We have an integrator who wants a remote-controlled weeding platform for one spinach grower. It's a petrol-electric carrier, 48 V with 3 kW of generating power, that drives over the beds and pulls hoes on a toolbar it can lift. They'll add a camera and their own boxes later, so give them a flat deck that's good for 100 kg. We'd build 12 a year, and I'd like each one to cost us no more than €15,000.

The site is fixed. The wheels run 1,200 mm apart, centre to centre. There are three bare strips to hoe, 450 mm wide and 690 mm apart, with the middle one halfway between the wheels. The crop between them needs 450 mm of free height. Hoe at least 350 mm of each strip, at least 20 mm deep right across the cut, and follow humps and dips of 40 mm. Spacing and depth change with the crop. Hard soil drags about 500 N on each hoe, and there are stones. They want to hoe at 3 km/h and travel at 4.5 km/h, with the raised tools 150 mm clear of the ground. The headlands are short, so it has to turn on the spot and step sideways.

It goes through a tunnel door 2.2 m wide and 1.65 m high, and onto a trailer that takes 3.5 m and 550 kg. It lives outside in rain, dust and mud, and it has to stay put on a 15 % bank. If the operator hits stop or the radio drops out, it must stop, even if its computer has hung.

**Design reasoning**

**What the ground asks for**

Three hoes at 500 N make 1,500 N of draught. For the structure I allow 580 kg with the deck loaded, so a wheel carries about 1,400 N. With a grip of 0.7 the ground can push a wheel sideways or lengthwise with 1,000 N, and that load sizes every leg.

The crop fixes the layout. The frame has to bridge it, with everything that reaches low down kept over the bare strips. I make the frame 1,600 x 1,400 mm from 60 x 2.5 mm square tube, its top at 1,000 mm, on 600 mm wheels with a wheelbase of 1,400 mm.

Skid steering would be cheapest. To turn on the spot, though, four wheels scrub at 1,000 N each, 0.7 m ahead of or behind the middle: 2,800 N m. Divided by the 0.6 m to the wheels, that is 4,700 N of drive, or nearly 1,200 N a wheel. It would also tear up the headland. So each wheel gets its own leg, steered 90 degrees either way, which gives the sideways step as well.

**A leg that reaches over its wheel**

The steering axis passes through the middle of the wheel, so drive forces don't try to steer it. The leg arches over the tyre and comes down outside.

A motor in line with the axle would be simple. But a 300 mm gearmotor that starts at the leg plate, 76 mm outboard, ends 976 mm from the centreline, and the bare strip ends at 915. I stand the motor upright instead, over a bevel gearbox. The leg then ends at 812 mm, and the motor stands above the mud.

The motor gives 3.2 N m. Through a ratio of 10 x 6.5 and an efficiency of 0.84 that is 175 N m at the wheel, and four wheels pull 4 x 175 / 0.3 = 2,330 N. After the draught, 830 N is left for rolling resistance, 15 % of the loaded weight. The peak of 270 N m stays within the bevel box's 280. A jaw coupling between gearhead and bevel box takes up what the welded leg is out of square.

For steering I buy a size 50 worm gearbox, ratio 50, with a 400 W motor: 74 N m rated, 110 peak. I estimate 50 N m to twist a loaded tyre on the spot. Hanging the leg straight from the gearbox would save a column, but 1,000 N at the ground puts about 20 kN on output bearings only 55 mm apart. So a kingpin runs in its own taper roller bearings, 300 mm apart in an 80 mm column, and the lower one sees 3.3 kN. The kingpin is C45. At its 34 mm waist, 700 N m / 3,860 mm³ = 181 MPa, against a yield of 305. Fatigue at its welded foot has to be worked out. The gearbox then carries only torque.

**Keeping the hoes in the soil**

The draught acts low down and tries to swing the toolbar up. Hinged on the rear rail, 970 mm up, the hoes would have a lever of 1.03 m and a lifting moment of 1,545 N m, with a short arm for the weight that holds them down. I put the hinge far forward under the deck, 632 mm up, between two stayed posts. The draught now makes 1,500 N x 0.69 m = 1,035 N m. Against it stand roughly 790 N m from the toolbar's weight and 1,270 N x 0.595 m = 756 N m from a spring. That is a margin of nearly half on level ground, and of a fifth in a 40 mm dip, where the spring slackens.

The spring sits between the lift actuator and the toolbar. Lowered, it presses two gauge wheels onto the ground and lets them follow it; raised, a nut on its rod lifts the toolbar. A rigid link would be cheaper but couldn't follow humps. The 3,000 N screw actuator has a lever of at least 565 mm, so 1,700 N m against the 790 it lifts.

The toolbar is a welded rectangle of 40 x 3 mm tube, with its long rails in S355. Hoes and gauge wheels are clamped to it with U-bolts, so they slide for row spacing and depth. For stones, each hoe's foot turns on an M10 bolt and is held by an M5 bolt 25 mm below it. At 1,000 N on the hoe the M5 sees 1,000 x 170 / 25 = 6.8 kN, about what it shears at.

**Power, and a stop that needs no computer**

At 3 km/h, 2,330 N takes 1.9 kW at the wheels, or 2.7 kW from the supply, with 84 % for the gears and 85 % for motors and drives. That leaves 0.3 kW of the generator's 3 for steering and the 24 V supply; since the 85 % is estimated, the draw has to be measured. A 40 Ah battery takes the peaks. Full draught at top speed is beyond the generator.

The contactor, wheel brakes and ignition are fed through the stop switch's break contact and the radio receiver's failsafe relay, in series. Either one opens the contactor, closes the spring brakes and stops the engine, whatever the controller does.

The eight servo drives sit in a closed side box with filtered air; the controller, contactor and converter are in a gasketed box at the front. Five cables go to each corner, tied along the rails. The two for the wheel motor loop three quarters of a turn round the column, so that the leg can steer.

**Making twelve**

At this volume and price I avoid castings and dies. The structure is sawn tube and laser-cut plate, welded and painted. Turned parts are mostly shafts, hubs and columns. Motors, gearboxes, bearings, generator, battery and actuator are catalogue items. The one mould is for the tyre, whose paddles grip soft soil.

Welding heat would spoil a bored bearing seat. So each column is first welded to its seat plate, and this head is then bored, faced and tapped in one clamping. On the frame, the plates are welded only along their outer edges. A second plate slides up the column against the underside of the rails, whatever their height, and is welded there and round the column.

Each leg goes in from below. The upper bearing and its nut follow from above, then the gearbox. The generator slides in from the front and the battery from the side.

**Against the brief**

- Deck, 100 kg: to be tested. The worst bearer sees about 200 MPa with the hitch and the battery pulling too, against a yield of 235; jolts must be added to that sum, and the bearer's 2 mm wall thickened if they use up the rest. On two bearers the 2.5 mm sheet would span 760 mm and sag under a load in its middle, so a third bearer midway cuts the span to 360 mm.
- 48 V and 3 kW: met.
- Wheels 1,200 mm apart, hoes 690 mm apart: met, and the hoes can be moved.
- Free height: met, 523 mm under the side box.
- Hoed width: met, 400 mm.
- Depth: met on level ground, 45 mm at the wing ends and 63 mm at the nose, with the hoes let down 20 mm in their clamps for work. The model shows them before that, at 25 and 43 mm.
- Humps and dips: met on paper on long humps, missed on short ones, to be tested in dips. The travel is there, 46 mm up and 59 mm down at the gauge wheels, but the hoes sit further back and rise more. With wing ends 25 mm deep on level ground, they would run only about 3 mm deep on a 40 mm hump. So I clamp the hoes 20 mm lower: 3 + 20 = 23 mm there. That needs wheels and hoes on the hump together. With the wing ends, 530 mm behind, still on the level, they lift 62 mm: 45 - 62 = -17 mm, out of the soil. The gauge wheels must move back until they run abreast of the wing ends; where they fit there is still to be worked out. The added drag is still to be measured. Holding the depth in a 40 mm dip of hard soil is to be tested. A spring of 710 N on level ground would be down to about 450 N there, and the margin gone. Mine still gives about 910 N, at some cost in wheel grip: 790 + 910 x 0.595 = 1,331 N m against 1,500 x 0.74 = 1,110. The hoes may then drag no more than 1,331 / 0.74 / 3 = 600 N each.
- Hoeing at 3 km/h: met on paper at 500 N a hoe, to be tested in soft soil and at the greater depth that humps ask for, where both pull and power are tight.
- Travel: met, 5.2 km/h (46 rpm).
- Raised clearance: met as set, 187 mm under the hoes and 195 mm under the gauge wheels. Missed with a hoe or a gauge wheel let down its full 100 mm, which leaves about 110 or 99. A cross bolt in each upright must stop it 30 mm below where the model shows it: 195 - 30 = 165 mm at a gauge wheel, and more at a hoe. Still to be worked out is how the bolt lets an upright out of its clamp again.
- Turning on the spot and sidestepping: met, they take 49 and 90 degrees of the 90 each leg steers.
- Door: met, 1,960 mm wide and 1,467 mm high. With the outer hoes or the gauge wheels slid right out it would be 2.2 m wide or more, so stops welded to both toolbar rails hold every upright within 780 mm of the middle: 780 + 200 = 980 mm at a hoe, no wider than the toolbar, and less at a gauge wheel. A shank pushed up more than about 400 mm would pass 1,650 mm, so it needs an upper stop.
- Trailer length: met, 3.11 m at most.
- Mass: to be weighed. My estimate is 423 kg, though a tally of the pieces comes nearer 485, of the 550 allowed.
- 15 % bank: met. The brakes hold 4 x 260 / 0.3 = 3,500 N against 850 N.
- Stop without the computer: met by the circuit, to be tried on stands.
- Rain, dust and mud: to be tested.
- €15,000: not costed. The bought units have to be priced before release. Catalogue drives, cut and welded steel and the lack of suspension serve it.

Some weak spots stay open. Without suspension, a wheel can unload on rough ground and lose its pull: how far the frame twists is to be worked out, and one end may need a pivoting axle. Steering has no hard stops, so only the control protects the cables. A torn one is live, so each leg needs a cushioned stop just past 90 degrees either way that withstands the 110 N m peak and a leg swung into it at full speed. That need is missed. Still to be worked out are a place for the stops, since the wheel motor's cables wind round the column just where the leg could meet them, and a buffer that takes the swing. The front right tyre passes the side box with about 45 mm for mud. The uprights are held by clamp friction alone, and with 16 N m on its nuts a clamp gapes above 630 N on the hoe, before the M5 shears. It needs a higher torque, which the tubes must be shown to bear. A sheared M5 has to be replaced in the field.

The model that follows doesn't have the steering stops, the cross bolts, the shanks' upper stops and the moved gauge wheels yet. All four hold up its release.

design.py (build123d, millimetres) builds the pieces and their assembly, and ends with product, the parts list, where each made piece names the folder of its shop programs. Its other words: bodies: what moves as one, the first standing still; joins: how the copies of a body hold; joints: a tree, each at 0 in the pose drawn; stops: copies that meet at the end of a range; loops: pins that close a linkage; couples: gears, screws, belts and cables; rolls: how it runs on the floor; springs: their two ends; cables: drawn only; order: each copy with the way it comes from, and how far; show: about six seconds of the product at work; along: threaded on before the wire is fixed; digs: goes into the ground; carries: the load of its use; yearly: how many are made in a year; spec: the ratings, loads, sizes and flows of such a product; drives: what moves each axis; tools: tool points with their payload. Part 1 of 5:

FILE: design.py
"""Remote-controlled weeding platform: four driven and steered wheels, petrol-electric, with a lifting hoe toolbar."""

import math

from build123d import *

# x points forward, y to the left. Corners 1 to 4: front right, front left, rear right, rear left.

# Frame
WHEELBASE, TRACK, INSET = 1400, 1200, 100  # INSET: from a steering axis to the frame's outside
FRAME_L, FRAME_W, FRAME_TOP = WHEELBASE + 2 * INSET, TRACK + 2 * INSET, 1000
RAIL, RAIL_WALL = 60, 2.5
FRAME_LOW = FRAME_TOP - RAIL
UNDER_BEAM_X = 25
BEARER, BEARER_WALL, BEARER_XS = 40, 2, (430, -370, 30)
VENT, VENT_AT, DRAIN_AT = 5, 100, 12  # vent of a closed tube, drain of an upright one
DECK_T, DECK_FRONT, DECK_REAR, DECK_MARGIN = 2.5, 748, -790, 3
TIE_XS, TIE_Y, TIE_Z, TIE_HOLE, TIE_W, TIE_T = (-150, 110, 490), -594, FRAME_TOP - 9, 6, 4.8, 1.3  # cable ties, threaded through the side rails
SHELF_T, SHELF_BACK, SHELF_FRONT, SHELF_RIGHT, SHELF_LEFT = 6, 750, 895, -485, 470
SHELF_TOP = FRAME_TOP + SHELF_T
PLATE = 10  # column, seat and leg plates
WELD_PLAY = 0.4  # a tube or pin in the hole that it is welded into
EDGE_BREAK = 0.4  # chamfer on the cut edges that a hand meets, where a piece is too large to tumble
CLEAR = {3: 3.4, 4: 4.5, 5: 5.5, 6: 6.6, 8: 9, 10: 11}

# Steering column and kingpin
COLUMN_D, COLUMN_BORE, COLUMN_LOW = 80, 56, 680
CORNER_PLATE, SEAT_BOLT_CIRCLE, COLUMN_NECK, COLUMN_TIE_Z = 160, 90, 71, 825
CORNER_IN = CORNER_PLATE - INSET  # from a steering axis to the inner edges of its two plates
SEAT_TOP = FRAME_TOP + PLATE
SPIGOT_D, SPIGOT_PLAY, COLUMN_TOP = 70, 0.05, SEAT_TOP + 4  # pilot of the NMRV 050 output flange
CONE_BORE, CONE_OD, CONE_W, CUP_W = 35, 62, 18, 14  # taper roller bearing 32007
CUP_SEAT = CONE_OD - 0.03  # P7
KING_SEAL_D, KING_SEAL_OD, KING_SEAL_W = 45, 65, 8
LOW_BEARING_Z, HIGH_BEARING_Z = COLUMN_LOW + 12, SEAT_TOP - CONE_W  # their lower faces
KING_FOOT_D, KING_COLLAR_D, KING_COLLAR_H, KING_WAIST_D = 40, 60, 6, 34
KING_PITCH, KING_THREAD_L, KING_RELIEF_D, KING_RELIEF_W = 1.5, 14, 32.6, 3  # M35 x 1.5
KING_DRIVE_D, KING_TIP_D, KING_TIP_L = 25, 8, 25  # fits the gearbox's 25 H8 bore
KEY_W, KEY_H, KEY_DEEP, KEY_L = 8, 7, 4, 50  # DIN 6885 A
KING_WASHER = (CONE_BORE, 45, 2.5)  # DIN 988
SLIP, BREAK = 0.02, 0.5  # play of a sliding seat; lead-in chamfer
KING_SEAT = CONE_BORE - SLIP  # ground g6: both cones slide on by hand, and the nut sets their preload

# Worm gearbox NMRV 050 on its output flange
WORM_CENTRES, WORM_RATIO = 50, 50
BOX_HALF, BOX_WORM_SIDE, BOX_FACE, BOX_HUB = 60, 84, 42.5, 46
BOX_BOLT_R, INPUT_FACE, INPUT_SQUARE = 42.5, 81, 110
STOOL_H, STOOL_T, STOOL_DIAGONAL, STOOL_NECK = 90, 9, 125, 66  # flange FA: 110 square, pilot 70, four holes of 11 on a circle of 90
GEAR_Z = SEAT_TOP + STOOL_H
HAT_T, HAT_W, HAT_SPAN, HAT_H, HAT_FOOT, HAT_R, SENSOR_HOLE = 2, 22, 64, 54, 54, 2, 10.3
SENSOR_Z = GEAR_Z + BOX_HUB + HAT_H
SENSOR_D, SENSOR_H, SENSOR_BUSH, COUPLING_Z, COUPLING_L = 44, 26, 10, GEAR_Z + BOX_HUB + 12, 30

# Servo motors
MOTOR_FLANGE, MOTOR_FLANGE_T, MOTOR_BOLT_CIRCLE, MOTOR_PILOT, MOTOR_SHAFT = 104, 10, 125, 85, 19
MOTOR_BOLTS = MOTOR_BOLT_CIRCLE / math.sqrt(2)
MOTOR_DIAGONAL, SOCKET_L = 114, 8
STEER_BODY, STEER_L, STEER_SOCKETS = 98, 275, {17: 160, 12: 215}  # thread and place of the power and the encoder socket
DRIVE_BODY, DRIVE_L, GEARHEAD_L, DRIVE_SOCKETS = 94, 300, 105, {23: 240, 12: 275}
PLUGS, SENSOR_PLUG = {23: (27, 28, 52), 17: (21, 24, 42), 12: (15, 20, 32)}, (8, 18)  # angled plugs by thread: body, height of the outlet, its reach; the straight one: thread, length
STATOR_D, AIR_GAP_D, STATOR_L = 80, 46, 80
PLANET_RATIO, BEVEL_RATIO = 10, 6.5

# Leg; v is measured outboard from the steering axis
AXLE_Z, LEG_TOP, LEG_SHELF_Z = 300, 672, 485
LEG_HALF, CHEEK_T, LEG_IN, LEG_OUT = 62, 8, 65, 98
WEB_V, WEB_DISC, WEB_SLOT, WEB_SLOT_Z = 66, 230, (60, 12), 425
BEVEL_V = WEB_V + PLATE
MOTOR_V, LEG_SHELF_V, MOTOR_FLOAT = 155, 212, 1.5  # the motor floats in the shelf, and is screwed tight once the coupling's hubs stand in line
CHEEK_LOW, CHEEK_KNEE_V, CHEEK_THROAT_R, CHEEK_NOSE, CHEEK_ARCH_Z = 366, 160, 70, 10, 625
BEVEL_D, BEVEL_PILOT, BEVEL_BOLT_CIRCLE, BEVEL_BOLTS = 176, 86, 150, 6
JAW_D, JAW_HUB, JAW_GAP, JAW_LOW = 55, 18, 18, 126  # jaw coupling between gearhead and bevel box, which takes 1 degree of tilt; JAW_LOW: above the axle

# Paddy wheel
WHEEL_D, TYRE_IN, TYRE_OUT, TYRE_W, TYRE_R = 600, 229, 281, 44, 16
LUGS, LUG_ROOT, LUG_TIP, PADDLE_W, PADDLE_IN = 40, 20, 9, 80, 256
RIM, RIM_WALL, RIM_R = 30, 4, 255
SPOKES, SPOKE_D, SPOKE_WALL, SPOKE_SOCKET = 4, 22, 3, 8
HUB_D, HUB_L, AXLE_D, HUB_WASHER_D, HUB_WASHER_T = 70, 60, 30, 45, 8
SPOKE_ANGLES = (25, -18, -9, 9)

# Generator cradle
CRADLE, CRADLE_WALL, CRADLE_LOW, CRADLE_YS = 30, 2, 585, (-425, -5)
CRADLE_XS = (FRAME_L / 2 - CRADLE / 2, BEARER_XS[0])
CRADLE_TOP = CRADLE_LOW + CRADLE
PANEL_T, PANEL_L, PANEL_H, PANEL_IN = 1.5, 280, 300, 5
ENGINE_X, ENGINE_Y, CRANK_H, CYLINDER_LEAN = 610, -235, 106, 20
MOUNT_D, MOUNT_H, MOUNT_DX, MOUNT_DYS = 40, 30, 110, (-110, 30)
ENGINE_BEARER_W, ENGINE_BEARER_T = 50, 6
MOUNT_Z = CRADLE_TOP + ENGINE_BEARER_T
CRANK_Z = MOUNT_Z + MOUNT_H + CRANK_H

# Exhaust
SILENCER_X, SILENCER_Y, SILENCER_LOW, SILENCER_D, SILENCER_L, SILENCER_WALL = 840, -425, 1088, 108, 350, 1.5
CAP_D, CAP_T, BAFFLE_Z, BAFFLE_HOLES, BAFFLE_HOLE = 120, 3, 1260, 8, 10
PIPE_D, PIPE_WALL, PIPE_BEND, PIPE_TURN, PIPE_LOW, PIPE_SHORT = 32, 2, 60, 150, 708, 75
PIPE_JOG, PIPE_JOG_ZS = 22, (920, 785)
INLET_HOLE, INLET_HOLE_ZS = 14, (30, 60)  # below the baffle
OUTLET_D, OUTLET_H, OUTLET_STUB = 52, 26, 25
FLANGE_T, FLANGE_BOLTS, FLANGE_D, FLANGE_EAR, GASKET_T = 6, 66, 50, 24, 1.5
BRACE_W, BRACE_SPAN, BRACE_DROP = 6, 56, 50

# Fuel tank
POST, POST_WALL, POST_H, POST_X, POST_SPAN = 40, 2, 400, 775, 255
SLEEVE_D = {8: 14, 10: 16}  # keeps a bolt of this size from crushing a tube
TANK_Y, TANK_Z, TANK_L, TANK_H, TANK_DEEP, TANK_R = -55, 1242, 350, 226, 112, 18
TANK_BOLT_DZ, TANK_EAR_T, TANK_TAP_DY = 142, 2, -70

# Control box; u runs to the left, w up and d forward from the middle of its back
CONTROL_X, CONTROL_Y, CONTROL_W, CONTROL_H, CONTROL_DEEP = 770, 340, 260, 320, 152
BOX_T, DOOR_GAP, DOOR_DEEP, HINGE_D, HINGE_WS = 2, 3, 16, 10, (-100, 100)
DOOR_SEAL_W, DOOR_SEAL_H = 6, 4  # free; the shut door squeezes it by 25 %
DOOR_FACE = CONTROL_DEEP + DOOR_GAP + DOOR_DEEP
CONTROL_Z = SHELF_TOP + CONTROL_H / 2
FOOT_US, FOOT_DS = (-114, 114), (50, 105)  # screws into the shelf
METER_AT, METER = (-50, 96), (76, 38)
LAMP_AT, STOP_AT, LOCK_AT, IGNITION_AT = (46, 112), (66, 42), (-72, -28), (14, -107)
TOGGLES_AT = [(-74 + 20 * k, 38) for k in range(4)]
LAMP_D, STOP_D, LOCK_D, LOCK_FLAT, IGNITION_D, TOGGLE_D = 8, 30, 19, 16, 22, 6
SOCKET_AT, SOCKET = (-118, 76), (26, 48)  # w and d
CATCH_D, CATCH_L, CATCH_W, CATCH_T = 140, 27, 30, 3
CATCH_RAMP, CATCH_LAND = 8, 1.4  # degrees, and the edge that is left: the tongue rides up and draws the door onto its seal
BACKPLATE, BACKPLATE_T, BACKPLATE_D, BACKPLATE_BOLTS = (236, 290), 2, 10, (210, 264)
MODULES = {"Contactor": (-78, -82, 50, 76, 58), "Fuse": (-24, -82, 30, 76, 30), "Minus bar": (20, -82, 26, 76, 22),  # u, w, width, height, depth
           "Lift driver": (70, -82, 52, 76, 28), "Converter": (66, 62, 72, 110, 34), "Receiver": (-50, 103, 76, 40, 24), "Branch fuses": (16, 100, 22, 44, 24),
           "Charge diode": (66, -17, 56, 18, 16)}
MODULE_EAR = 7
BOARD, BOARD_T, BOARD_AT, BOARD_BOLTS, BOARD_POST = (120, 84), 1.6, (-44, 18), (110, 74), 8
BOARD_PLUGS = {"engine": (-38, -34), "bus": (-16, -34), "coil": (4, -34), "speed": (20, -34), "lift": (38, -34), "radio": (-34, 34), "door": (0, 34), "supply": (36, 34), "stop": (-50, 16)}
OUTLET_DS, OUTLET_NOTCH = (132, 103), (200, 86)  # two rows of glands; the shelf's notch under them: its width, and the d of its root
OUTLETS = {"drives +": (-85, 0, 9), "generator +": (-51, 0, 8), "battery +": (-17, 0, 9), "battery -": (17, 0, 9), "drives -": (51, 0, 9), "generator -": (85, 0, 8),  # u, row, cable size
           "bus": (-68, 1, 7), "engine": (-34, 1, 5), "speed": (0, 1, 4), "lift": (34, 1, 6)}
BOX_DRAIN = (103, 68)  # d and u, in the floor
GLANDS = {20: (24, 28, 13.4, 27), 16: (19, 23, 10, 22), 12: (15, 21, 7, 18)}  # thread: across flats, height, bore, locknut
GLAND_THREAD_L, GLAND_NUT_T, GLAND_PLAY = 7, 5, 0.2
AERIAL_AT = (105, 60)  # w and d, in the left wall

# Side box with the servo drives
SIDE_X0, SIDE_X1, SIDE_OUT, SIDE_IN, SIDE_LOW = 185, 435, -570, -445, 525  # its front is set back to leave the paddles 45 for mud at every steering angle
SIDE_TOP, CHASSIS_T, COVER_T, COVER_LIP, COVER_PLAY, COVER_SCREW_IN, COVER_SCREW_DZ = FRAME_LOW, 2.5, 1.5, 26, 0.2, 108, 130
BOX_RAIL, BOX_RAIL_WALL, BOX_RAIL_YS = 20, 2, (-525, -470, -60, 320)  # the box hangs from two, and the cables lie on all four
BOX_RAIL_XS = (UNDER_BEAM_X - RAIL / 2, BEARER_XS[0] + BEARER / 2)
SIDE_X, SIDE_Z = (SIDE_X0 + SIDE_X1) / 2, (SIDE_LOW + SIDE_TOP) / 2
SERVO, SERVO_X, SERVO_BOLTS = (128, 34, 95), 361, 80
ROW_ZS = [552 + 40 * k for k in range(9)]  # eight drives, and the brake chopper above them
SERVO_ZS = ROW_ZS[:-1]
SERVO_PLUGS, LANE_XS = (82, 60, 38), (212, 244, 268)  # motor, encoder, sensor: plug from the wall, hole in the wall
BUS_XS, BUS_W, BUS_T, BUS_POST, FEED_Z, CAN_XS = (317, 349), 16, 3, 8, 916, (385, 409)
FEED_BOLT_DZ = -16  # from the lug's barrel
LINER, LINER_T = (90, 396), 1  # insulates the cover from the bus bars
FAN, FAN_T, FAN_FLANGE, FAN_BOLTS, FAN_BORE, FAN_HUB, FAN_AT = 60, 25, 4, 50, 57, 31, (250, 898)
HOOD, HOOD_H, HOOD_T, AIR_OUT_AT = 66, 12, 3, (580, 58)  # air filters; the outlet is in the rear wall: its height, and from the inner wall
STEER_CABLES, WHEEL_CABLES = (9, 6, 4), (13, 6)
CAN_CABLE = 4  # from drive to drive, and on to the generator
ROW_CORNERS = (2, 2, 4, 4, 3, 3, 1, 1)  # from the bottom: a wheel drive, then a steering drive

# Battery
BATTERY, BATTERY_EAR, BATTERY_BOLTS = (280, 380, 180), 3, (200, 420)
TRAY_T, TRAY_W, TRAY_LOW, TRAY_LAP = 2, 460, 680, 30
TRAY_X0, TRAY_X1 = BEARER_XS[1] + BEARER / 2, UNDER_BEAM_X - RAIL / 2

# Mast and lift
MAST, MAST_T, MAST_GAP, MAST_LOW, MAST_TOP = 60, 5, 110, FRAME_LOW - 10, 1315
MAST_BAR_D, MAST_BAR_X, MAST_BAR_Z, MAST_EYE = 25, -FRAME_L / 2 - 35, 1280, (8, 25, 1267)  # MAST_EYE: a spare hole, from the post's heel, and its height
HANGER, LUG_T, LUG_R, PIN_HOLE, HANGER_GAP, ROD_LUG_GAP = (-872, 1240), 6, 17, 10.2, 29, 26
ACTUATOR_SHUT, ACTUATOR_STROKE, ACTUATOR_TUBE, ACTUATOR_ROD, ACTUATOR_EYE, ACTUATOR_OFF, ACTUATOR_CAN = 305, 150, 38, 25, 28, 46, 92

# Hitch: the toolbar is drawn from far forward and low down, so that the draught does not lever the hoes out of the soil
PIVOT_X, PIVOT_Z, PIVOT_D, PIVOT_GAP, PIVOT_NOSE = BEARER_XS[1], 632, 16, 290, 30
PIVOT_POST, PIVOT_POST_WALL, STAY, STAY_WALL, STAY_ANGLE = 40, 3, 30, 2, 40
BOSS_D, BOSS_BORE, BOSS_L = 32, 20, PIVOT_GAP - 7
BUSH_OD, BUSH_L, BUSH_FLANGE, BUSH_RIM, BUSH_PRESS = 22, 25, 28, 3, 0.045
PIN_PLAY, PIN_FLOAT, PIN_END = 0.06, 0.8, 6  # h11; end play; beyond the grip

# Float: the actuator presses on the toolbar through a spring, and lifts it by the nut of the spring's rod
# A clamp must hold the spring down while this nut goes on or comes off: at the end of the thread it still pushes with 14.8 x (49 - 19.5) = 437 N
FLOAT_S, FLOAT_TRAVEL, LIFT_PIN_N, BRIDGE = 595, 65, 160, (80, 150)
GUIDE_D, GUIDE_L, FLOAT_THREAD, FLOAT_THREAD_L, FLOAT_WASHER = 36, 100, 12, 22, (13, 24, 2.5)
SPRING_WIRE, SPRING_D, SPRING_COILS, SPRING_FREE, SPRING_L, SPRING_SEAT_D = 6.3, 54, 10, 204, 155, 60  # 14.8 N/mm: 725 N as fitted, 1270 N on level ground, 910 N in a dip of 40

# Toolbar; s is measured back from its pivot, n up from its middle plane
LIFT = 12  # degrees above level
BAR, BAR_WALL, BAR_L, BAR_SS = 40, 3, 1960, (915, 1285)
TIE_BAR_Y = 65  # the ties and the draw beams lie in line
TOP_PLATE_T, TOP_PLATE_W, TOP_NOTCH = 2.5, 160, (50, 84)
SHANK, MID_SHANK, STEM, SHANK_Y, STEM_Y = 40, 30, 50, 690, 620
MID_SHANK_WALL, STEM_WALL, SETTING = 4, 3, 100  # SETTING: how far an upright may be let down in its clamp
SHANK_TOP, MID_SHANK_TOP, STEM_TOP, HOE_N = 250, 305, 315, -755
HOE_T, HOE_NOSE, HOE_HALF, HOE_TIP, HOE_WING, HOE_TAIL, HOE_BEVEL, HOE_LAND = 5, 110, 200, -165, 60, (-100, 28), 20, 0.5
FOOT_T, FOOT_W, FOOT_FRONT, FOOT_BACK, HOE_BOLT_XS = 8, (76, 44), 28, -100, (-42, -82)
HOE_SINK, HOE_SQUARE = 20, 10.8  # for plough bolts DIN 608 M10
SHANK_LOW, BLADE_W = HOE_N + 35, 40
TRIP_BOLTS = {10: 170, 5: 145}  # pivot and shear bolt of a foot, above the hoe: the M5 of class 8.8 shears at 1000 N on the hoe, which swings back
TRIP_HOLE = {10: 10.2, 5: 5.1}
STRAP, STRAP_T, U_BOLT_D, U_BOLT_N = (26, 84), 12, 10, 26
RAIL_STOP, RAIL_STOP_Y = (30, 8, 15), 815  # meets a clamp's U-bolt, and so holds the uprights within 780 of the middle
GAUGE_N, GAUGE_D, GAUGE_W, GAUGE_Y, DRUM_T, DISC_T = -510, 370, 130, 740, 2.5, 5
STEM_LOW = GAUGE_N - 65
UNIT_BOLTS, UNIT_T, UNIT_HUB, UNIT_H = 90, 12, 25.5, 33.3  # flange bearing UCFL204
GAUGE_AXLE_D, GAUGE_END_D, GAUGE_HUB_D, GAUGE_HUB_L, GAUGE_THREAD_L, STEM_HOLE = 20, 16, 44, 55, 26, 35
GAUGE_COLLAR_D, GAUGE_HUB_PLAY, GAUGE_WASHER = 25, 0.05, (17, 30, 3)
MAGNET_D, MAGNET_W, MAGNET_GAP = 36, 10, 1.5  # the speed sensor's pole ring, on the inner end of the right axle
GAUGE_AXLE_IN, GAUGE_HUB_Y = STEM_Y - STEM / 2 - UNIT_H - MAGNET_W - 2, GAUGE_Y - 15
GAUGE_SHOULDER = GAUGE_HUB_Y - GAUGE_AXLE_IN

ALONG_X, ALONG_Y = Plane.YZ, Plane.ZX
CUT, KEEP = Mode.SUBTRACT, Mode.INTERSECT


# ---------------------------------------------------------------- features
def cos(degrees):
    return math.cos(math.radians(degrees))


def sin(degrees):
    return math.sin(math.radians(degrees))


def square(a, b=None):
    """The corners of a centred hole pattern."""
    return [(i * a / 2, j * (b or a) / 2) for i in (1, -1) for j in (1, -1)]


def ring(r, count, start=0):
    return [(r * cos(start + 360 * k / count), r * sin(start + 360 * k / count)) for k in range(count)]


def lay(origin, z=(0, 0, 1), x=None):
    """The place whose z and x axes point as given."""
    return Plane(origin, x or ((0, 1, 0) if abs(z[0]) > 0.9 else (1, 0, 0)), z).location


def rod(d, z0, z1, at=((0, 0),), on=Plane.XY, mode=Mode.ADD):
    with Locations(*[on.location * Pos(x, y, (z0 + z1) / 2) for x, y in at]):
        Cylinder(d / 2, abs(z1 - z0), mode=mode)


def bore(d, z0, z1, at=((0, 0),), on=Plane.XY):
    rod(d, z0, z1, at, on, CUT)


def block(x0, x1, y0, y1, z0, z1, mode=Mode.ADD):
    with Locations(((x0 + x1) / 2, (y0 + y1) / 2, (z0 + z1) / 2)):
        Box(abs(x1 - x0), abs(y1 - y0), abs(z1 - z0), mode=mode)


def pad(w, h, r, z0, z1, at=((0, 0),), on=Plane.XY, mode=Mode.ADD):
    """A rectangle with round corners, extruded."""
    with BuildSketch(on.offset(z0)) as outline:
        with Locations(*at):
            RectangleRounded(w, h, r)
    extrude(outline.sketch, amount=z1 - z0, dir=on.z_dir, mode=mode)


def prism(points, z0, z1, on=Plane.XY, r=0, mode=Mode.ADD):
    with BuildSketch(on.offset(z0)) as outline:
        Polygon(*points, align=None)
        if r:
            fillet(outline.vertices(), r)
    extrude(outline.sketch, amount=z1 - z0, dir=on.z_dir, mode=mode)


def turned(profile, on=Plane.XY, r=0, mode=Mode.ADD):
    """(diameter, z) points revolved about the plane's normal; r rounds the corners that lie off the axis."""
    with BuildSketch(Plane(on.origin, on.x_dir, -on.y_dir)) as section:
        Polygon(*[(d / 2, z) for d, z in profile], align=None)
        if r:
            fillet([v for v in section.vertices() if v.X > 0.01], r)
    revolve(section.sketch, Axis(on.origin, on.z_dir), mode=mode)


def hexagon(flats, z0, z1, at=((0, 0),), on=Plane.XY, mode=Mode.ADD):
    with BuildSketch(on.offset(z0)) as outline:
        with Locations(*at):
            RegularPolygon(flats / 2, 6, major_radius=False)
    extrude(outline.sketch, amount=z1 - z0, dir=on.z_dir, mode=mode)


def break_edges(ends, inner=False):
    """Chamfers the outlines of these faces; inner: also their openings, such as a tube's bore."""
    chamfer([edge for face in ends for edge in (face if inner else face.outer_wire()).edges()], EDGE_BREAK)


def tube_radius(wall):
    return 1.5 * wall


def tube(w, wall, length, h=None):
    """Rectangular hollow section along z."""
    pad(w, h or w, tube_radius(wall), 0, length)
    pad(w - 2 * wall, (h or w) - 2 * wall, tube_radius(wall) - wall, 0, length, mode=CUT)


def vent(at=VENT_AT):
    """Lets the hot air out of a tube that welding closes, or the rain out of an upright one; on its -y side."""
    bore(VENT, -RAIL, 0, [(at, 0)], ALONG_Y)


SIDES = {"+x": 0, "+y": 90, "-x": 180, "-y": 270}


def tray_sides(w, h, t, walls):
    """For each folded wall: its direction, its outside from the middle, and where its bend begins and ends along it."""
    names = list(SIDES)
    for side in walls:
        k = names.index(side)
        out, half = (w / 2, h / 2) if k % 2 == 0 else (h / 2, w / 2)
        yield side, out, -half + 2 * t * (names[k - 1] in walls), half - 2 * t * (names[(k + 1) % 4] in walls), half


def tray(w, h, t, walls, way=1):
    """Sheet with its outer face on z = 0 and walls {side: height} folded toward way; the inside radius is t."""
    block(-w / 2 + 2 * t * ("-x" in walls), w / 2 - 2 * t * ("+x" in walls), -h / 2 + 2 * t * ("-y" in walls), h / 2 - 2 * t * ("+y" in walls), 0, way * t)
    for side, out, a, b, half in tray_sides(w, h, t, walls):
        across = Plane((0, 0, 0), (cos(SIDES[side]), sin(SIDES[side]), 0), (sin(SIDES[side]), -cos(SIDES[side]), 0))
        with BuildSketch(across.offset(-b)) as fold:
            with Locations((out - 2 * t, way * 2 * t)):
                Circle(2 * t)
                Circle(t, mode=CUT)
            with Locations((out - t, way * t)):
                Rectangle(2 * t, 2 * t, mode=KEEP)
        extrude(fold.sketch, amount=b - a, dir=across.z_dir)
        lap = t - 0.2  # the walls close up to a welding gap at each corner
        prism([(out - t, way * 2 * t), (out, way * 2 * t), (out, way * walls[side]), (out - t, way * walls[side])], -b - lap * (b < half), -a + lap * (a > -half), across)


# ---------------------------------------------------------------- frame
def make_cross_rail():
    with BuildPart() as p:
        tube(RAIL, RAIL_WALL, FRAME_W)
        break_edges(p.faces().filter_by(Plane.XY), inner=True)
    return p.part


SIDE_RAIL_TIES = [(TIE_Z - FRAME_TOP + RAIL / 2, x + FRAME_L / 2 - RAIL) for x in TIE_XS]


def make_side_rail():
    with BuildPart() as p:
        tube(RAIL, RAIL_WALL, FRAME_L - 2 * RAIL)
        vent()
        bore(TIE_HOLE, -RAIL, RAIL, SIDE_RAIL_TIES, ALONG_X)
    return p.part


def make_deck_bearer():
    with BuildPart() as p:
        tube(BEARER, BEARER_WALL, FRAME_W - 2 * RAIL)
        vent()
    return p.part


def make_deck():
    edge, notch_x, notch_y = FRAME_W / 2 - DECK_MARGIN, WHEELBASE / 2 - CORNER_IN - 4, TRACK / 2 - CORNER_IN - 4
    right = [(DECK_REAR, -notch_y), (-notch_x, -notch_y), (-notch_x, -edge), (notch_x, -edge), (notch_x, -notch_y), (DECK_FRONT, -notch_y)]
    with BuildPart() as p:
        prism(right + [(x, -y) for x, y in reversed(right)], 0, DECK_T, r=3)
        break_edges(p.faces().sort_by(Axis.Z)[-1:])
    return p.part


def make_front_shelf():
    with BuildPart() as p:
        pad(SHELF_FRONT - SHELF_BACK, SHELF_LEFT - SHELF_RIGHT, 3, 0, SHELF_T, [((SHELF_FRONT + SHELF_BACK) / 2, (SHELF_LEFT + SHELF_RIGHT) / 2)])
        pad(2 * (SHELF_FRONT - CONTROL_X - OUTLET_NOTCH[1]), OUTLET_NOTCH[0], 6, 0, SHELF_T, [(SHELF_FRONT, CONTROL_Y)], mode=CUT)
        bore(PIPE_D - 2 * PIPE_WALL, 0, SHELF_T, [(SILENCER_X, SILENCER_Y)])
        bore(CLEAR[8], 0, SHELF_T, [(SILENCER_X, SILENCER_Y + k * FLANGE_BOLTS / 2) for k in (1, -1)])
        bore(6, 0, SHELF_T, [(CONTROL_X + d, CONTROL_Y + u) for u in FOOT_US for d in FOOT_DS])  # M6
        break_edges(p.faces().filter_by(Plane.XY))
    return p.part


def corner_plate(hole):
    """The frame's corner lies toward +x, -y."""
    pad(CORNER_PLATE, CORNER_PLATE, 3, 0, PLATE, [(INSET - CORNER_PLATE / 2, CORNER_PLATE / 2 - INSET)])
    bore(hole + WELD_PLAY, 0, PLATE)


def make_column_plate():
    with BuildPart() as p:
        corner_plate(COLUMN_D)
    return p.part


SEAT_HOLES = ring(SEAT_BOLT_CIRCLE / 2, 4, 45)


def make_seat_plate():
    with BuildPart() as p:
        corner_plate(COLUMN_NECK)
        bore(10, 0, PLATE, SEAT_HOLES)  # M10, for the NMRV 050 flange FA
    return p.part


COLUMN_L, COLUMN_STEP = COLUMN_TOP - COLUMN_LOW, FRAME_TOP - COLUMN_LOW
LOW_SEAT, HIGH_SEAT = LOW_BEARING_Z + CONE_W - COLUMN_LOW, COLUMN_TOP - HIGH_BEARING_Z
COLUMN_SPIGOT = [(SPIGOT_D - SPIGOT_PLAY, COLUMN_STEP + PLATE), (SPIGOT_D - SPIGOT_PLAY, COLUMN_L - BREAK), (SPIGOT_D - SPIGOT_PLAY - 2 * BREAK, COLUMN_L)]
LOW_BORE = [(KING_SEAL_OD + 2 * BREAK, 0), (KING_SEAL_OD, BREAK), (KING_SEAL_OD, KING_SEAL_W), (CUP_SEAT + 2 * BREAK, KING_SEAL_W), (CUP_SEAT, KING_SEAL_W + BREAK), (CUP_SEAT, LOW_SEAT)]
HIGH_BORE = [(CUP_SEAT + 2 * BREAK, COLUMN_L), (CUP_SEAT, COLUMN_L - BREAK), (CUP_SEAT, COLUMN_L - HIGH_SEAT)]


def make_column():
    with BuildPart() as p:
        turned([(COLUMN_D, 0), (COLUMN_D, COLUMN_STEP), (COLUMN_NECK, COLUMN_STEP), (COLUMN_NECK, COLUMN_STEP + PLATE), *COLUMN_SPIGOT, *HIGH_BORE,
                (COLUMN_BORE, COLUMN_L - HIGH_SEAT), (COLUMN_BORE, LOW_SEAT), *LOW_BORE[::-1]])
    return p.part


def make_cradle_runner():
    with BuildPart() as p:
        tube(CRADLE, CRADLE_WALL, CRADLE_XS[0] - CRADLE_XS[1] + CRADLE)
        break_edges(p.faces().filter_by(Plane.XY), inner=True)
    return p.part


def make_cradle_rung():
    with BuildPart() as p:
        tube(CRADLE, CRADLE_WALL, CRADLE_YS[1] - CRADLE_YS[0] - CRADLE)
        vent()
    return p.part


def make_cradle_front_post():
    with BuildPart() as p:
        tube(CRADLE, CRADLE_WALL, FRAME_LOW - CRADLE_TOP)
        vent()
    return p.part


def make_cradle_rear_post():
    with BuildPart() as p:
        tube(CRADLE, CRADLE_WALL, FRAME_TOP - BEARER - CRADLE_TOP)
        vent()
    return p.part


def make_side_box_rail():
    with BuildPart() as p:
        tube(BOX_RAIL, BOX_RAIL_WALL, BOX_RAIL_XS[1] - BOX_RAIL_XS[0])
    return p.part


def make_cradle_panel():
    with BuildPart() as p:
        block(0, PANEL_L, 0, PANEL_H, 0, PANEL_T)
    return p.part


def make_engine_bearer():
    with BuildPart() as p:
        pad(ENGINE_BEARER_W, CRADLE_YS[1] - CRADLE_YS[0] + 10, 3, 0, ENGINE_BEARER_T, [(0, sum(CRADLE_YS) / 2 - ENGINE_Y)])
        bore(CLEAR[8], 0, ENGINE_BEARER_T, [(0, y) for y in MOUNT_DYS])
    return p.part


TANK_HOLE_ZS = [TANK_Z + k * TANK_BOLT_DZ - SHELF_TOP for k in (1, -1)]


def make_tank_post():
    with BuildPart() as p:
        tube(POST, POST_WALL, POST_H)
        break_edges(p.faces().sort_by(Axis.Z)[-1:], inner=True)
        bore(SLEEVE_D[8], -POST, POST, [(0, z) for z in TANK_HOLE_ZS], ALONG_X)
        vent(DRAIN_AT)
    return p.part


def make_post_sleeve():
    with BuildPart() as p:
        rod(SLEEVE_D[8], 0, POST)
        bore(CLEAR[8], 0, POST)
    return p.part


BATTERY_TRAY = (TRAY_X1 - TRAY_X0, TRAY_W, TRAY_T, {"+x": FRAME_LOW - RAIL + TRAY_LAP - TRAY_LOW, "-x": FRAME_TOP - BEARER + TRAY_LAP / 2 - TRAY_LOW})


def battery_tray_blank():
    with BuildPart() as p:
        tray(*BATTERY_TRAY)
        bore(CLEAR[8], 0, TRAY_T, square(*BATTERY_BOLTS))
    return p.part


def make_battery_tray():
    with BuildPart() as p:
        add(battery_tray_blank())
        break_edges(p.faces().filter_by(Plane.XZ))
    return p.part


MAST_HOLE = (-FRAME_L / 2 - MAST_BAR_X, MAST_BAR_Z - MAST_LOW)


def mast_angle():
    prism([(0, 0), (MAST, 0), (MAST, MAST_T), (MAST_T, MAST_T), (MAST_T, MAST), (0, MAST)], 0, MAST_TOP - MAST_LOW)


def make_left_mast_post():
    with BuildPart() as p:
        mast_angle()
        bore(MAST_BAR_D, 0, MAST_T, [MAST_HOLE], ALONG_X)
        break_edges(p.faces().filter_by(Plane.XY))
    return p.part


def make_right_mast_post():
    with BuildPart() as p:
        mast_angle()
        bore(MAST_BAR_D, 0, MAST_T, [MAST_HOLE[::-1]], ALONG_Y)
        bore(MAST_EYE[0], 0, MAST_T, [(MAST_EYE[1], MAST_EYE[2] - MAST_LOW)], ALONG_X)
        break_edges(p.faces().filter_by(Plane.XY))
    return p.part


MAST_BAR_L = MAST_GAP + 2 * MAST_T + 12


def make_mast_bar():
    with BuildPart() as p:
        rod(MAST_BAR_D, 0, MAST_BAR_L)
    return p.part


HANGER_PIN = (HANGER[0] - MAST_BAR_X, HANGER[1] - MAST_BAR_Z)


def make_hanger_lug():
    with BuildPart() as p:
        with BuildSketch():
            with Locations((HANGER_PIN[0] / 2, HANGER_PIN[1] / 2)):
                SlotCenterToCenter(math.hypot(*HANGER_PIN), 2 * LUG_R, rotation=math.degrees(math.atan2(HANGER_PIN[1], HANGER_PIN[0])))
            Circle(MAST_BAR_D / 2 + LUG_T + 1.5)
        extrude(amount=LUG_T)
        bore(MAST_BAR_D + WELD_PLAY, 0, LUG_T)
        bore(PIN_HOLE, 0, LUG_T, [HANGER_PIN])
    return p.part


def make_pivot_post():
    with BuildPart() as p:
        tube(PIVOT_POST, PIVOT_POST_WALL, FRAME_TOP - BEARER - PIVOT_Z + PIVOT_NOSE)
        break_edges(p.faces().sort_by(Axis.Z)[:1], inner=True)
        bore(PIVOT_D, -PIVOT_POST, PIVOT_POST, [(PIVOT_NOSE, 0)], ALONG_Y)
    return p.part


STAY_L = (PIVOT_X - PIVOT_POST / 2 + FRAME_L / 2 - RAIL) / cos(STAY_ANGLE)
STAY_SLANT = STAY / 2 * sin(STAY_ANGLE) / cos(STAY_ANGLE)


def make_pivot_stay():
    """From the foot of a pivot post up to the rear rail; its ends are cut parallel."""
    with BuildPart() as p:
        tube(STAY, STAY_WALL, STAY_L + 2 * STAY_SLANT)
        prism([(-STAY_SLANT, -STAY), (3 * STAY_SLANT, STAY), (STAY_L + 3 * STAY_SLANT, STAY), (STAY_L - STAY_SLANT, -STAY)], -STAY, STAY, ALONG_Y, mode=KEEP)
        vent()
    return p.part


# ---------------------------------------------------------------- leg and wheel
KING_LOW = LEG_TOP - PLATE - 6
KING_SHOULDER, KING_TOP = GEAR_Z + BOX_HUB, GEAR_Z + BOX_HUB + KING_TIP_L
KING_RELIEF_Z = SEAT_TOP - 1
KING_THREAD_LOW, KING_THREAD_TOP = KING_RELIEF_Z + KING_RELIEF_W, KING_RELIEF_Z + KING_RELIEF_W + KING_THREAD_L
KING_STEPS = [(KING_FOOT_D, KING_LOW, LEG_TOP), (KING_COLLAR_D, LEG_TOP, LEG_TOP + KING_COLLAR_H), (KING_SEAL_D, LEG_TOP + KING_COLLAR_H, LOW_BEARING_Z),
              (KING_SEAT, LOW_BEARING_Z, LOW_BEARING_Z + CONE_W + 2), (KING_WAIST_D, LOW_BEARING_Z + CONE_W + 2, HIGH_BEARING_Z - 4),
              (KING_SEAT, HIGH_BEARING_Z - 4, KING_RELIEF_Z), (KING_RELIEF_D, KING_RELIEF_Z, KING_THREAD_LOW), (CONE_BORE, KING_THREAD_LOW, KING_THREAD_TOP),
              (KING_DRIVE_D - SLIP, KING_THREAD_TOP, KING_SHOULDER), (KING_TIP_D, KING_SHOULDER, KING_TOP)]


def stepped(steps, breaks):
    """Outline of a shaft from (diameter, from, to), with a lead-in at the free end of each step."""
    outline = []
    for k, (d, z0, z1) in enumerate(steps):
        low = breaks.get(d, BREAK) * (k == 0 or steps[k - 1][0] < d)
        high = breaks.get(d, BREAK) * (k == len(steps) - 1 or steps[k + 1][0] < d)
        outline += [(d - 2 * low, z0), (d, z0 + low)] if low else [(d, z0)]
        outline += [(d, z1 - high), (d - 2 * high, z1)] if high else [(d, z1)]
    return [point for k, point in enumerate(outline) if k == 0 or math.dist(point, outline[k - 1]) > 0.001]


KING_OUTLINE = stepped(KING_STEPS, {KING_SEAL_D: 1, KING_SEAT: (KING_SEAT - KING_WAIST_D) / 2, CONE_BORE: (CONE_BORE - KING_RELIEF_D) / 2})


def make_kingpin():
    with BuildPart() as p:
        turned([(0, KING_LOW), *KING_OUTLINE, (0, KING_TOP)])
        with BuildSketch(ALONG_X.offset(KING_DRIVE_D / 2 - KEY_DEEP)):
            with Locations((0, GEAR_Z)):
                SlotOverall(KEY_L, KEY_W, rotation=90)
        extrude(amount=KEY_H, mode=CUT)
    return p.part


def make_leg_top():
    with BuildPart() as p:
        pad(2 * (LEG_HALF + CHEEK_T), LEG_IN + LEG_OUT, 3, 0, PLATE, [(0, (LEG_IN - LEG_OUT) / 2)])
        bore(KING_FOOT_D + WELD_PLAY, 0, PLATE)
    return p.part


BEVEL_HOLES = ring(BEVEL_BOLT_CIRCLE / 2, BEVEL_BOLTS)


def make_leg_web():
    """The axle is at the origin, y is up."""
    with BuildPart() as p:
        rod(WEB_DISC, 0, PLATE)
        block(-LEG_HALF, LEG_HALF, 0, LEG_TOP - PLATE - AXLE_Z, 0, PLATE)
        bore(BEVEL_PILOT + 0.3, 0, PLATE)
        bore(CLEAR[8], 0, PLATE, BEVEL_HOLES)
        with BuildSketch():
            with Locations((0, WEB_SLOT_Z - AXLE_Z)):
                SlotOverall(*WEB_SLOT)
        extrude(amount=PLATE, mode=CUT)
        break_edges(p.faces().filter_by(Plane.XY))
    return p.part


def make_leg_cheek():
    """x is v, y is the height above the ground."""
    top, disc = LEG_TOP - PLATE, AXLE_Z + round(math.sqrt(WEB_DISC ** 2 / 4 - LEG_HALF ** 2)) + 1
    with BuildPart() as p:
        with BuildSketch() as outline:
            Polygon((-LEG_IN, top), (-LEG_IN, top - CHEEK_NOSE), (WEB_V, CHEEK_ARCH_Z), (WEB_V, disc), (BEVEL_V, disc), (BEVEL_V, CHEEK_LOW), (BEVEL_V + 6, CHEEK_LOW),
                    (CHEEK_KNEE_V, LEG_SHELF_Z - PLATE), (CHEEK_KNEE_V, LEG_SHELF_Z), (LEG_OUT, top), align=None)
            fillet([v for v in outline.vertices() if math.isclose(v.Y, CHEEK_ARCH_Z)], CHEEK_THROAT_R)
        extrude(amount=CHEEK_T, dir=(0, 0, 1))
    return p.part


def make_leg_shelf():
    """The motor's axis is at the origin, -y is outboard."""
    with BuildPart() as p:
        with BuildSketch() as outline:
            with Locations((0, MOTOR_V - (BEVEL_V + LEG_SHELF_V) / 2)):
                Rectangle(2 * LEG_HALF, LEG_SHELF_V - BEVEL_V)
            fillet(outline.vertices().group_by(Axis.Y)[0], 3)
        extrude(amount=PLATE)
        bore(MOTOR_PILOT + MOTOR_FLOAT, 0, PLATE)
        bore(6, 0, PLATE, square(MOTOR_BOLTS))  # M6
    return p.part


HUB_KEY_TO, SOCKET_D = AXLE_D / 2 + 3.3, SPOKE_D + 0.5
SPOKE_IN, SPOKE_OUT = HUB_D / 2 - SPOKE_SOCKET, RIM_R - RIM / 2 - 0.25
SPOKE_WAYS = [45 + 360 * k / SPOKES for k in range(SPOKES)]  # from the keyway


def make_wheel_hub():
    with BuildPart() as p:
        rod(HUB_D, -HUB_L / 2, HUB_L / 2)
        bore(AXLE_D, -HUB_L / 2, HUB_L / 2)
        chamfer(p.edges().filter_by(GeomType.CIRCLE), BREAK)
        block(0, HUB_KEY_TO, -KEY_W / 2, KEY_W / 2, -HUB_L / 2, HUB_L / 2, CUT)
        for way in SPOKE_WAYS:  # drilled sockets
            turned([(0, SPOKE_IN - 0.3 * SOCKET_D), (SOCKET_D, SPOKE_IN), (SOCKET_D, HUB_D), (0, HUB_D)], Plane((0, 0, 0), (0, 0, 1), (cos(way), sin(way), 0)), mode=CUT)
    return p.part


def make_spoke():
    with BuildPart() as p:
        rod(SPOKE_D, 0, SPOKE_OUT - SPOKE_IN)
        bore(SPOKE_D - 2 * SPOKE_WALL, 0, SPOKE_OUT - SPOKE_IN)
    return p.part


def hoop(r, w, h, corner, mode=Mode.ADD):
    turned([(2 * r - w, -h / 2), (2 * r + w, -h / 2), (2 * r + w, h / 2), (2 * r - w, h / 2)], r=corner, mode=mode)


def make_rim():
    with BuildPart() as p:
        hoop(RIM_R, RIM, RIM, tube_radius(RIM_WALL))
        hoop(RIM_R, RIM - 2 * RIM_WALL, RIM - 2 * RIM_WALL, tube_radius(RIM_WALL) - RIM_WALL, CUT)
    return p.part


def tyre_blank():
    """The outside of the tyre: a round-shouldered band with cross lugs, of which every second runs out into a paddle."""
    with BuildPart() as p:
        hoop((TYRE_IN + TYRE_OUT) / 2, TYRE_OUT - TYRE_IN, TYRE_W, TYRE_R)
        lugs = []
        for k in range(LUGS):
            low, high = (-PADDLE_W / 2 if k % 4 == 1 else 1 - TYRE_W / 2), (PADDLE_W / 2 if k % 4 == 3 else TYRE_W / 2 - 1)
            with BuildPart(mode=Mode.PRIVATE) as lug:
                prism([(PADDLE_IN, -LUG_ROOT / 2), (WHEEL_D / 2, -LUG_TIP / 2), (WHEEL_D / 2, LUG_TIP / 2), (PADDLE_IN, LUG_ROOT / 2)], low, high, Plane.XY.rotated((0, 0, 360 * k / LUGS)))
            lugs.append(lug.part)
        add(lugs)
    return p.part


def spoke_rods(d, mode=Mode.ADD):
    for way in SPOKE_WAYS:
        rod(d, SPOKE_IN, RIM_R, on=Plane((0, 0, 0), (0, 0, 1), (cos(way), sin(way), 0)), mode=mode)


def make_tyre():
    with BuildPart() as p:
        add(tyre_blank())
        hoop(RIM_R, RIM, RIM, tube_radius(RIM_WALL), CUT)
        spoke_rods(SPOKE_D, CUT)
    return p.part


def make_hub_washer():
    with BuildPart() as p:
        rod(HUB_WASHER_D, 0, HUB_WASHER_T)
        bore(CLEAR[10], 0, HUB_WASHER_T)
    return p.part


def make_sensor_bracket():
    """A hat of strip that stands on z = 0."""
    half = HAT_SPAN / 2
    with BuildPart() as p:
        with BuildSketch(Plane.XZ) as section:
            Polygon((-HAT_FOOT, 0), (HAT_T - half, 0), (HAT_T - half, HAT_H - HAT_T), (half - HAT_T, HAT_H - HAT_T), (half - HAT_T, 0), (HAT_FOOT, 0),
                    (HAT_FOOT, HAT_T), (half, HAT_T), (half, HAT_H), (-half, HAT_H), (-half, HAT_T), (-HAT_FOOT, HAT_T), align=None)
            for heights, r in (((0, HAT_H), HAT_R + HAT_T), ((HAT_T, HAT_H - HAT_T), HAT_R)):
                fillet([v for v in section.vertices() if round(abs(v.X), 3) in (half, half - HAT_T) and round(v.Y, 3) in heights], r)
        extrude(amount=HAT_W / 2, both=True)
        bore(SENSOR_HOLE, 0, HAT_H)
        bore(CLEAR[8], 0, HAT_T, ring(BOX_BOLT_R, 2))
    return p.part


# ---------------------------------------------------------------- exhaust
PIPE_TOP = FRAME_TOP - GASKET_T - 2
INLET_LOW = SHELF_TOP + GASKET_T + 2
BAFFLE_D = SILENCER_D - 2 * SILENCER_WALL - 1


def make_exhaust_pipe():
    """A U whose long leg is cranked and ends on the z axis; the U begins at z = 0."""
    with BuildPart() as p:
        with BuildLine() as path:
            FilletPolyline((0, 0, PIPE_TOP - PIPE_LOW), (0, 0, PIPE_JOG_ZS[0] - PIPE_LOW), (0, -PIPE_JOG, PIPE_JOG_ZS[1] - PIPE_LOW), (0, -PIPE_JOG, 0), radius=PIPE_BEND)
            ThreePointArc((0, -PIPE_JOG, 0), (PIPE_BEND, -PIPE_JOG, -PIPE_BEND), (2 * PIPE_BEND, -PIPE_JOG, 0))
            Line((2 * PIPE_BEND, -PIPE_JOG, 0), (2 * PIPE_BEND, -PIPE_JOG, PIPE_SHORT))
        with BuildSketch(Plane.XY.offset(PIPE_TOP - PIPE_LOW)):
            Circle(PIPE_D / 2)
            Circle(PIPE_D / 2 - PIPE_WALL, mode=CUT)
        sweep(path=path.line)
    return p.part


def oval_flange(t, hole):
    with BuildSketch() as outline:
        SlotCenterToCenter(FLANGE_BOLTS, FLANGE_EAR, rotation=90)
        Circle(FLANGE_D / 2)
    extrude(outline.sketch, amount=t)
    bore(hole, 0, t)
    bore(CLEAR[8], 0, t, ring(FLANGE_BOLTS / 2, 2, 90))


def make_exhaust_flange():
    with BuildPart() as p:
        oval_flange(FLANGE_T, PIPE_D + WELD_PLAY)
    return p.part


def make_exhaust_gasket():
    with BuildPart() as p:
        oval_flange(GASKET_T, PIPE_D)
    return p.part


def make_silencer_shell():
    with BuildPart() as p:
        rod(SILENCER_D, 0, SILENCER_L)
        bore(SILENCER_D - 2 * SILENCER_WALL, 0, SILENCER_L)
    return p.part


def make_silencer_cap():
    with BuildPart() as p:
        rod(CAP_D, 0, CAP_T)
        bore(PIPE_D + WELD_PLAY, 0, CAP_T)
    return p.part


def make_silencer_baffle():
    with BuildPart() as p:
        rod(BAFFLE_D, 0, CAP_T)
        bore(BAFFLE_HOLE, 0, CAP_T, ring(BAFFLE_D / 3, BAFFLE_HOLES))
    return p.part


def make_silencer_inlet():
    with BuildPart() as p:
        rod(PIPE_D, 0, BAFFLE_Z - INLET_LOW)
        bore(PIPE_D - 2 * PIPE_WALL, 0, BAFFLE_Z - INLET_LOW)
        bore(INLET_HOLE, -PIPE_D, PIPE_D, [(0, BAFFLE_Z - INLET_LOW - z) for z in INLET_HOLE_ZS], ALONG_X)
    return p.part


OUTLET_OUTLINE = [(PIPE_D, -CAP_T - 3), (PIPE_D, 0), (OUTLET_D, 0), (OUTLET_D, 8), (PIPE_D, OUTLET_H - 10), (PIPE_D, OUTLET_H - 1), (PIPE_D - 2, OUTLET_H)]


def make_silencer_outlet():
    with BuildPart() as p:
        turned([(OUTLET_STUB, -CAP_T - 3), *OUTLET_OUTLINE, (OUTLET_STUB, OUTLET_H)])
    return p.part


def make_silencer_brace():
    """x runs out from the silencer's axis, -y down from under its cap."""
    with BuildPart() as p:
        prism([(BRACE_SPAN - 1.4 * BRACE_W, 0), (BRACE_SPAN, 0), (PIPE_D / 2, -BRACE_DROP), (PIPE_D / 2, 1.6 * BRACE_W - BRACE_DROP)], 0, CAP_T)
    return p.part


# ---------------------------------------------------------------- boxes
CONTROL_TRAY = (CONTROL_W, CONTROL_H, BOX_T, dict.fromkeys(SIDES, CONTROL_DEEP))
DOOR_TRAY = (CONTROL_W, CONTROL_H, BOX_T, dict.fromkeys(SIDES, DOOR_DEEP), -1)

STANDOFF_HOLE, CLINCH_HOLE = {3: 4.2, 5: 7.1}, {4: 5.4, 5: 6.4}
AERIAL_D = 8


def gland_places(ways, size):
    """Of these (x, y, cable size), the places that take a gland with this thread."""
    return [(x, y) for x, y, d in ways if min(thread for thread in GLANDS if GLANDS[thread][2] > d) == size]


CONTROL_CABLES = [(OUTLET_DS[row], u, d) for u, row, d in OUTLETS.values()]


def make_control_box():
    with BuildPart() as p:
        tray(*CONTROL_TRAY)
        bore(STANDOFF_HOLE[5], 0, BOX_T, square(*BACKPLATE_BOLTS))
        bore(CLEAR[6], -CONTROL_H, 0, [(d, u) for u in FOOT_US for d in FOOT_DS], ALONG_Y)
        for size in (16, 12):
            bore(size + GLAND_PLAY, -CONTROL_H, 0, gland_places(CONTROL_CABLES, size), ALONG_Y)
        bore(VENT, -CONTROL_H, 0, [BOX_DRAIN], ALONG_Y)
        pad(*SOCKET, 2, -CONTROL_W, 0, [SOCKET_AT], ALONG_X, CUT)
        bore(AERIAL_D + 0.4, 0, CONTROL_W, [AERIAL_AT], ALONG_X)
    return p.part


def control_door_blank():
    with BuildPart() as p:
        tray(*DOOR_TRAY)
        pad(*METER, 1, -BOX_T, 0, [METER_AT], mode=CUT)
        for d, at in ((LAMP_D, [LAMP_AT]), (STOP_D + 0.4, [STOP_AT]), (IGNITION_D + 0.4, [IGNITION_AT]), (TOGGLE_D + 0.3, TOGGLES_AT)):
            bore(d, -BOX_T, 0, at)
        with BuildSketch():
            with Locations(LOCK_AT):
                Circle(LOCK_D / 2 + 0.1)
                Rectangle(2 * LOCK_D, LOCK_FLAT + 0.2, mode=KEEP)
        extrude(amount=-BOX_T, mode=CUT)
    return p.part


def make_control_door():
    with BuildPart() as p:
        add(control_door_blank())
        break_edges(p.faces().group_by(Axis.Z)[0])
    return p.part


def catch_blank():
    with BuildPart() as p:
        block(0, CATCH_L, -CATCH_W / 2, CATCH_W / 2, 0, CATCH_T)
    return p.part


def make_door_catch():
    """The tongue bears on the upper face, which has a ramp along each side."""
    run = CATCH_T / math.tan(math.radians(CATCH_RAMP))
    with BuildPart() as p:
        add(catch_blank())
        for s in (-1, 1):
            prism([(s * CATCH_W / 2, CATCH_LAND), (s * (CATCH_W / 2 - run), CATCH_LAND + CATCH_T), (s * CATCH_W / 2, CATCH_LAND + CATCH_T)], 0, CATCH_L, ALONG_X, mode=CUT)
    return p.part


def module_screws(name):
    u, w, width, height, deep = MODULES[name]
    return [(u + k * (width / 2 + MODULE_EAR), w) if width > height else (u, w + k * (height / 2 + MODULE_EAR)) for k in (1, -1)]


MODULE_SCREWS = [at for name in MODULES for at in module_screws(name)]
BOARD_SCREWS = [(BOARD_AT[0] + u, BOARD_AT[1] + w) for u, w in square(*BOARD_BOLTS)]


def make_mounting_plate():
    with BuildPart() as p:
        pad(*BACKPLATE, 5, 0, BACKPLATE_T)
        pad(20, CATCH_W + 8, 3, 0, BACKPLATE_T, [(-BACKPLATE[0] / 2, LOCK_AT[1])], mode=CUT)  # passes the door catch
        bore(CLEAR[5], 0, BACKPLATE_T, square(*BACKPLATE_BOLTS))
        bore(CLINCH_HOLE[4], 0, BACKPLATE_T, MODULE_SCREWS)
        bore(STANDOFF_HOLE[3], 0, BACKPLATE_T, BOARD_SCREWS)
    return p.part


def make_controller_board():
    with BuildPart() as p:
        block(-BOARD[0] / 2, BOARD[0] / 2, -BOARD[1] / 2, BOARD[1] / 2, 0, BOARD_T)
        bore(3.2, 0, BOARD_T, square(*BOARD_BOLTS))
    return p.part


# Side box pieces: x runs forward and y up from the box's middle, z outboard from its inner wall.
SIDE_L, SIDE_H, SIDE_DEEP = SIDE_X1 - SIDE_X0, SIDE_TOP - SIDE_LOW, SIDE_IN - SIDE_OUT
CHASSIS_DEEP, COVER_OVER = SIDE_DEEP - COVER_T - DOOR_GAP, 2 * (COVER_T + COVER_PLAY)
CHASSIS_TRAY = (SIDE_L - COVER_OVER, SIDE_H, CHASSIS_T, dict.fromkeys(SIDES, CHASSIS_DEEP))
COVER_TRAY = (SIDE_L, SIDE_H + COVER_OVER, COVER_T, dict.fromkeys(SIDES, COVER_LIP), -1)
SIDE_CABLES = [(LANE_XS[lane] - SIDE_X, z - SIDE_Z, d) for row, z in enumerate(SERVO_ZS) for lane, d in enumerate(STEER_CABLES if row % 2 else WHEEL_CABLES)]
SIDE_CABLES += [(x - SIDE_X, FEED_Z - SIDE_Z, OUTLETS[name][2]) for x, name in ((BUS_XS[0], "drives +"), (BUS_XS[1], "drives -"), (CAN_XS[0], "bus"))]
SIDE_CABLES += [(LANE_XS[2] - SIDE_X, SERVO_ZS[0] - SIDE_Z, CAN_CABLE)]
FAN_MID = (FAN_AT[0] - SIDE_X, FAN_AT[1] - SIDE_Z)
FAN_SCREWS = [(FAN_MID[0] + x, FAN_MID[1] + y) for x, y in square(FAN_BOLTS)]
SERVO_SCREWS = [(SERVO_X - SIDE_X + k * SERVO_BOLTS / 2, z - SIDE_Z) for z in ROW_ZS for k in (1, -1)]
AIR_OUT = (AIR_OUT_AT[0] - SIDE_Z, AIR_OUT_AT[1])
COVER_SCREWS = [(k * COVER_SCREW_DZ, COVER_SCREW_IN) for k in (1, -1)]
